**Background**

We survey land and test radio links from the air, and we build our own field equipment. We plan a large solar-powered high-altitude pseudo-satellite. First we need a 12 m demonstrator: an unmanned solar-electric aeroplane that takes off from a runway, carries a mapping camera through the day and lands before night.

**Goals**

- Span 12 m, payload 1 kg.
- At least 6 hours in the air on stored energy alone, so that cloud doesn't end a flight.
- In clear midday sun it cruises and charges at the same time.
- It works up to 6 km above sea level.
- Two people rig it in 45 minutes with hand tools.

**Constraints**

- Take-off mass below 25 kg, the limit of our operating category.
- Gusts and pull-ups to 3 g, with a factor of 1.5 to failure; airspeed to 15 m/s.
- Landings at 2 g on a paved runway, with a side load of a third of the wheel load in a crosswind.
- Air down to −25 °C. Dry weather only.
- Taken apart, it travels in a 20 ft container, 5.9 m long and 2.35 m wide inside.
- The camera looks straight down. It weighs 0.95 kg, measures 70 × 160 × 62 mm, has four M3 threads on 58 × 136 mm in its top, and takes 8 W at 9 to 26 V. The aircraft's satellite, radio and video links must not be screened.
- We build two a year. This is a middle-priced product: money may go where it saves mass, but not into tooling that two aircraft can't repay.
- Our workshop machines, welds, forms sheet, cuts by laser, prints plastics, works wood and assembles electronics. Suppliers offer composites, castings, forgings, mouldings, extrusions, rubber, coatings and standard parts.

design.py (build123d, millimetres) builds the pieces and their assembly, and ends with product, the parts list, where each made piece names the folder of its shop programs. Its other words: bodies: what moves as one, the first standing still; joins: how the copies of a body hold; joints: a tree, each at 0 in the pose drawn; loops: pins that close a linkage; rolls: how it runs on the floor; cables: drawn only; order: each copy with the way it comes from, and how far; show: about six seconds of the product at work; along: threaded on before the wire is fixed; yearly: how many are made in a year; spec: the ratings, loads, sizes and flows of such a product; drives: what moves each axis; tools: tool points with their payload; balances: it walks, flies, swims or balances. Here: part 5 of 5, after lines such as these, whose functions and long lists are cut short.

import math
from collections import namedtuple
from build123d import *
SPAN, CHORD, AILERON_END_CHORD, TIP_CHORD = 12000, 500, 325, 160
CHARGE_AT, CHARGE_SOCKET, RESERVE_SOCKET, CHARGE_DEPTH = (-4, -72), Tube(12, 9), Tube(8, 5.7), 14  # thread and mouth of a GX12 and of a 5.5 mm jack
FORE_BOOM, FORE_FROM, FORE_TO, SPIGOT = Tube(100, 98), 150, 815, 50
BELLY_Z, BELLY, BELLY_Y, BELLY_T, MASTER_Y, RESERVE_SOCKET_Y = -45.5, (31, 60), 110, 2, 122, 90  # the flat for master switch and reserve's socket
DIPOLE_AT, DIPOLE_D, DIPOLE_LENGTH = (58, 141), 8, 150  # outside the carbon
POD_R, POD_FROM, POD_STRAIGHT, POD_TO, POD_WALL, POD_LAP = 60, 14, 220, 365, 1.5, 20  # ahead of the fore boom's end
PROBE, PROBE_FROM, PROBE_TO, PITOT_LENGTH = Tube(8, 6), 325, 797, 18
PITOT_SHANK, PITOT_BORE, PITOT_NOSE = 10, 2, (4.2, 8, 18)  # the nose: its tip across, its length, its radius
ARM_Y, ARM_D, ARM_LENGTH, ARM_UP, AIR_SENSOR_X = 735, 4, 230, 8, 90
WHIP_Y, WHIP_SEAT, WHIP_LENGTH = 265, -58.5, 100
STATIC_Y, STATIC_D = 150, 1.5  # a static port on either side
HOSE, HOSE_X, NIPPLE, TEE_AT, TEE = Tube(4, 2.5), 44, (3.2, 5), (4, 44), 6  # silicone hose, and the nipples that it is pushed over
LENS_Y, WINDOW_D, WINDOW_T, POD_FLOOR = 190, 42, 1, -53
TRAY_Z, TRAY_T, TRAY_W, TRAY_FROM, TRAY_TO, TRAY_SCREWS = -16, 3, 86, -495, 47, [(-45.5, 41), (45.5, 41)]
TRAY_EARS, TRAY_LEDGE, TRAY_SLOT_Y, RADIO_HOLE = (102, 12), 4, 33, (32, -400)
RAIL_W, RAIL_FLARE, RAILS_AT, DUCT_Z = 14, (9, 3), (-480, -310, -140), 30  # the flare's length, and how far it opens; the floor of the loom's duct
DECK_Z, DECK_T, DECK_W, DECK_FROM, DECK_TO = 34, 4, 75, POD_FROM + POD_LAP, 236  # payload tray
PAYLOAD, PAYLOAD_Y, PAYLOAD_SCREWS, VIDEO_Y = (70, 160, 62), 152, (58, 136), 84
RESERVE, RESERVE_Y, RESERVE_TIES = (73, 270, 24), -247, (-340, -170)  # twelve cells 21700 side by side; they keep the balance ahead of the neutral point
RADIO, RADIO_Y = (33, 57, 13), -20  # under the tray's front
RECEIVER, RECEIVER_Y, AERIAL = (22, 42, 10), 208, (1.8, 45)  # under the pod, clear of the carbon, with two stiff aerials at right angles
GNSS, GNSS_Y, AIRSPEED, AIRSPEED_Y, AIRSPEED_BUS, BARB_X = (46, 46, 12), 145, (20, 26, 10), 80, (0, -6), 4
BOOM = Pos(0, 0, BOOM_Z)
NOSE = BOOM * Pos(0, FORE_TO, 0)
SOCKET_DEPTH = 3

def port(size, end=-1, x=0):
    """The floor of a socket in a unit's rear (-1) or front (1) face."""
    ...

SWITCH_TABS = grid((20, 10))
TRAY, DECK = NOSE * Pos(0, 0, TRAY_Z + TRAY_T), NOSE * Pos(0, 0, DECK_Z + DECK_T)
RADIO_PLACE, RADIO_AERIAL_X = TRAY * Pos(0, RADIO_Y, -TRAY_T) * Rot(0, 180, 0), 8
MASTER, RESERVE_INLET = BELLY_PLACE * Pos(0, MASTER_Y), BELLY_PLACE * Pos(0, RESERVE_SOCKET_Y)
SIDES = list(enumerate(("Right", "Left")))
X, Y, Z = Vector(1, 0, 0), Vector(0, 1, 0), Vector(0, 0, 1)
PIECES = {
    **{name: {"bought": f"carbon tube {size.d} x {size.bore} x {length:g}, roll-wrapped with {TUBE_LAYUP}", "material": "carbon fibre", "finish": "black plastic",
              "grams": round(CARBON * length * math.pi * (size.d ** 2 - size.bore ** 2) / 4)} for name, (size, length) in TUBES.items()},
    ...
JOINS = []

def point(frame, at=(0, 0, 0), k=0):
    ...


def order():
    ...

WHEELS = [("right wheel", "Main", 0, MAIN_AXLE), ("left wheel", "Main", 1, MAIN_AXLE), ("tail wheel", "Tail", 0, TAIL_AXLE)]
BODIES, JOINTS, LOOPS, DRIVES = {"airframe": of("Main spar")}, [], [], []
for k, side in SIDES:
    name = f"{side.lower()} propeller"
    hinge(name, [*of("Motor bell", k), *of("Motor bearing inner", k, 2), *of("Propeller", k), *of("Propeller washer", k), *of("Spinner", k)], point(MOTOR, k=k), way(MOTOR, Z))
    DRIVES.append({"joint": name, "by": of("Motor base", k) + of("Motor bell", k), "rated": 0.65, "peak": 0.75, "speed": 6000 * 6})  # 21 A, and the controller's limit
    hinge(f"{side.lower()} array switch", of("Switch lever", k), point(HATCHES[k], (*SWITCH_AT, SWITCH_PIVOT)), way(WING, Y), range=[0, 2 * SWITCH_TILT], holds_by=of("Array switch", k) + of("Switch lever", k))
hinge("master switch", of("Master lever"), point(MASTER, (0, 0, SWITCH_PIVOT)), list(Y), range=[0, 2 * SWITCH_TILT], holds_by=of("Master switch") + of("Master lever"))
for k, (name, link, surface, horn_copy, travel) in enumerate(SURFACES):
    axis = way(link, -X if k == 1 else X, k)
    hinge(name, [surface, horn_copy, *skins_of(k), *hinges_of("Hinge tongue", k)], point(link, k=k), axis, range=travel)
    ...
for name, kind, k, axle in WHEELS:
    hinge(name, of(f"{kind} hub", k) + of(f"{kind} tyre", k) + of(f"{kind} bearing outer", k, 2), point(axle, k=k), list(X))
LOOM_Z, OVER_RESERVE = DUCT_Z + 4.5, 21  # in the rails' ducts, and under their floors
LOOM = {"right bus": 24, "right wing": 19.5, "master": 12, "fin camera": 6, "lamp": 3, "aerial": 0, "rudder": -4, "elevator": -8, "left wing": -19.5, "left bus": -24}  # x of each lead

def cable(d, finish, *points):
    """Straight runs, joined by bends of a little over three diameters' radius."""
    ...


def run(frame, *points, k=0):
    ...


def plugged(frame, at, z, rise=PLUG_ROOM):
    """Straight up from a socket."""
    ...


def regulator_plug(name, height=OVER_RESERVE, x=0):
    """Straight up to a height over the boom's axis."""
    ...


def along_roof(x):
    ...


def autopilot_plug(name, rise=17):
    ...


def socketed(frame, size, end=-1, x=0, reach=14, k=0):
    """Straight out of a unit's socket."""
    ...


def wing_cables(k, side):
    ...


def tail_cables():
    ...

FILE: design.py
def nose_cables():
    def to_autopilot(x, name):
        """Off the payload tray, and over the regulator board and the reserve battery."""
        return [*run(NOSE, (x, DECK_FROM - 8, deck), (x * 0.6, -10, 28), (x * 0.6, -60, OVER_RESERVE), (x * 0.6, RESERVE_Y - RESERVE[1] / 2, OVER_RESERVE)), *autopilot_plug(name)[::-1]]

    def over_cheek(side, y):
        """Up beside the payload tray, for a hose."""
        return run(NOSE, (side * HOSE_X, y, 10 if y > TEE_AT[1] else 0), (side * HOSE_X, y, barbs))

    deck, barbs, sensor, reach = DECK_Z + DECK_T + 4, DECK_Z + DECK_T + TEE / 2, PROBE.d / 2 + 1, TEE / 2 + NIPPLE[1]
    camera, airspeed, barb_y = DECK * Pos(0, PAYLOAD_Y, -DECK_T - PAYLOAD[2]), DECK * Pos(0, AIRSPEED_Y), AIRSPEED_Y - AIRSPEED[1] / 2 - NIPPLE[1]
    under, slot = TRAY_Z - RADIO[2] / 2, (-RADIO_AERIAL_X, TRAY_SLOT_Y - 3)
    return [cable(3, "black", *regulator_plug("autopilot"), *autopilot_plug("regulator")[::-1]),
            *[cable(2.3, "red", *regulator_plug("master", LOOM_Z, pin), *along_roof(LOOM["master"] - pin / 3), *plugged(MASTER, SWITCH_TABS[tab], 26, 30)[::-1]) for pin, tab in ((2, 2), (6, 3))],
            cable(2.5, "black", *regulator_plug("master", LOOM_Z, -4), *along_roof(LOOM["master"] + 3), *plugged(RESERVE_INLET, (0, 0), CHARGE_DEPTH - BELLY_T, 35)[::-1]),
            cable(1.5, "white", *socketed(RADIO_PLACE, RADIO), *run(NOSE, (RADIO_HOLE[0], RAILS_AT[-1] + 30, under), (*RADIO_HOLE, under), (*RADIO_HOLE, OVER_RESERVE)), *autopilot_plug("radio")[::-1]),
            cable(1.8, "black", *run(RADIO_PLACE, port(RADIO, 1, RADIO_AERIAL_X)), *run(NOSE, (*slot, under), (*slot, LOOM_Z)), *along_roof(LOOM["aerial"]),
                  *run(BOOM, (30, FORE_FROM + 20, 15), (30, DIPOLE_AT[1], 0), (DIPOLE_AT[0] - DIPOLE_D / 2, DIPOLE_AT[1], 0))),
            *[cable(2.3, colour, *socketed(TRAY * Pos(0, RESERVE_Y), RESERVE, 1, x, 14), *run(NOSE, (x, RESERVE_Y + RESERVE[1] / 2 + 11, 17)), *regulator_plug("reserve", 17, -x)[::-1]) for colour, x in (("red", -2), ("black", 2))],
            cable(2.5, "black", *regulator_plug("payload"), *run(NOSE, (0, DECK_FROM, OVER_RESERVE)), *socketed(camera, PAYLOAD, reach=22)[::-1]),
            cable(1.8, "black", *run(NOSE, (0, VIDEO_Y, DECK_Z - PAYLOAD[2] + SOCKET_DEPTH), (0, VIDEO_Y, -40), (26, LENS_Y - 30, -40), (26, LENS_Y + 35, -40), (0, WHIP_Y, -35), (0, WHIP_Y, WHIP_SEAT + 10))),
            cable(2.5, "black", *socketed(DECK * Pos(0, GNSS_Y), GNSS, reach=12), *run(NOSE, (18, AIRSPEED_Y + 18, deck + 4), (18, TEE_AT[1], deck + 4)), *to_autopilot(18, "satellite")),
            cable(1.5, "white", *socketed(DECK * Pos(0, RECEIVER_Y), RECEIVER, reach=10), *run(NOSE, (-26, GNSS_Y + 30, deck), (-26, GNSS_Y - 30, deck), (-21, TEE_AT[1] + 15, deck + 4), (-21, TEE_AT[1], deck + 4)), *to_autopilot(-21, "receiver")),
            cable(1.5, "white", *socketed(airspeed, AIRSPEED, 1, reach=11), *run(NOSE, (-16, AIRSPEED_Y + 21, deck + 1), (-16, TEE_AT[1] + 15, deck + 4), (-16, TEE_AT[1], deck + 4)), *to_autopilot(-16, "airspeed")),
            cable(1.5, "black", *run(NOSE, (AIR_SENSOR_X - 8, ARM_Y, ARM_UP + 6), (0, ARM_Y, ARM_UP + 6), (0, ARM_Y - 25, sensor), (0, POD_TO + 40, sensor), (0, POD_TO + 10, ARM_UP + 3), (0, POD_TO - 25, ARM_UP + 3),
                                     (26, DECK_TO + 15, deck), (26, GNSS_Y - 30, deck)), *plugged(airspeed, AIRSPEED_BUS, AIRSPEED[2] - SOCKET_DEPTH, 11)[::-1]),
            # The pod's hoses and leads end at the payload tray's rear, which is uncovered when the pod is drawn 80 mm forward
            cable(HOSE.d, "light blue", *run(NOSE, (0, PROBE_TO - PITOT_SHANK - NIPPLE[1], 0), (0, PROBE_FROM - 25, 0), (-HOSE_X, DECK_TO + 14, 10)), *over_cheek(-1, barb_y - 13), *run(NOSE, (-BARB_X, barb_y - 13, barbs), (-BARB_X, barb_y, barbs))),
            *[cable(HOSE.d, "clear", *run(NOSE, (side * (POD_R - POD_WALL - NIPPLE[1]), STATIC_Y, 0), (side * (HOSE_X - 4), STATIC_Y, 0)), *over_cheek(side, TEE_AT[1]), point(NOSE, (TEE_AT[0] + side * reach, TEE_AT[1], barbs))) for side in (-1, 1)],
            cable(HOSE.d, "clear", *run(NOSE, (TEE_AT[0], TEE_AT[1] + reach, barbs), (BARB_X, barb_y, barbs)))]


product = {
    "name": "Solar-electric high-altitude pseudo-satellite, 12 m demonstrator",
    "yearly": 2,
    "pieces": PIECES,
    "bodies": BODIES,
    "order": order(),
    "joins": JOINS,
    "joints": JOINTS,
    "loops": LOOPS,
    "drives": DRIVES,
    # Array, each side: six centre modules and the bay module in series, 36 V 5.9 A, and three outer ones, 36 V 2.3 A; each through a pole of the array switch to its own tracker, and through its 15 A fuse to the bus board.
    # Bus, each side: pack 18 to 25.2 V, 30 A peak, through its socket in the end rib, 12 AWG and XT60 to the 40 A fuse and shunt on the bus board; through the arming plug to the speed controller (limit 25 A),
    #   three phase wires to the motor (30 A), and through a 3 A fuse to the pack's warming foil (1.4 A). The hatch's charging socket (25.2 V 4 A) has a 5 A fuse.
    # Gauge, each side: the bus board reads the pack's voltage, its current both ways and its thermistor, counts the charge, and sends all that down the wing harness to the autopilot.
    # Avionics feed: both buses (5 A fuses) and the reserve battery (10.8 V, its voltage read by the autopilot, charged through the saddle's socket and a 3 A fuse) through ideal diodes, then through the master switch (7 A at most).
    #   Payload (2 A), lamp (1 A, switched on the regulator board) and fin camera (0.5 A) each take it through a fuse of their own.
    # Wing servo rail 7.4 V 3 A: wing harness, bus board, aileron servo (1.3 A each, own position sensor). The harness also carries throttle to the controller.
    # Tail servo rail 7.4 V 3 A: leads down the boom to elevator and rudder servo (1.3 A each).
    # Avionics rail 5 V 3 A: autopilot, and from its sockets radio, pilot's receiver, satellite receiver, and airspeed sensor with the air sensor behind it.
    # Stop: pulling an arming plug cuts that motor and foil, and the master switch all else; a remote stop shuts both throttles and leaves the servos powered. The controllers brake electrically and read speed from the windings.
    "cables": [*[lead for k, side in SIDES for lead in wing_cables(k, side)], *tail_cables(), *nose_cables()],
    "rolls": {"along": list(Y), "wheels": [[name, f"{kind} tyre-{k + 1}"] for name, kind, k, _ in WHEELS]},
    "balances": True,
    "tools": [{"on": "Payload tray-1", "at": point(NOSE, (0, PAYLOAD_Y, 0)), "payload_kg": 1}],
    "show": [
        {"light": True, "seconds": 0.4},
        {"move": {"right aileron": -20, "left aileron": 12, "elevator": 20, "rudder": 25, "right propeller": 360, "left propeller": 360}, "seconds": 1.2},
        {"move": {"right aileron": 12, "left aileron": -20, "elevator": -20, "rudder": -25, "right propeller": 1080, "left propeller": 1080}, "seconds": 1.5},
        {"move": {"right aileron": 0, "left aileron": 0, "elevator": 0, "rudder": 0, "right propeller": 2160, "left propeller": 2160}, "seconds": 1},
        {"move": {"roll": 2000, "elevator": -12, "right propeller": 5760, "left propeller": 5760}, "seconds": 2.5, "steady": True}],
    "spec": {"grams": 24300, "size": [SPAN, None, None], "volts": 21.6, "watts": 1320, "hot": {"Battery-1": 35, "Battery-2": 35}},
}
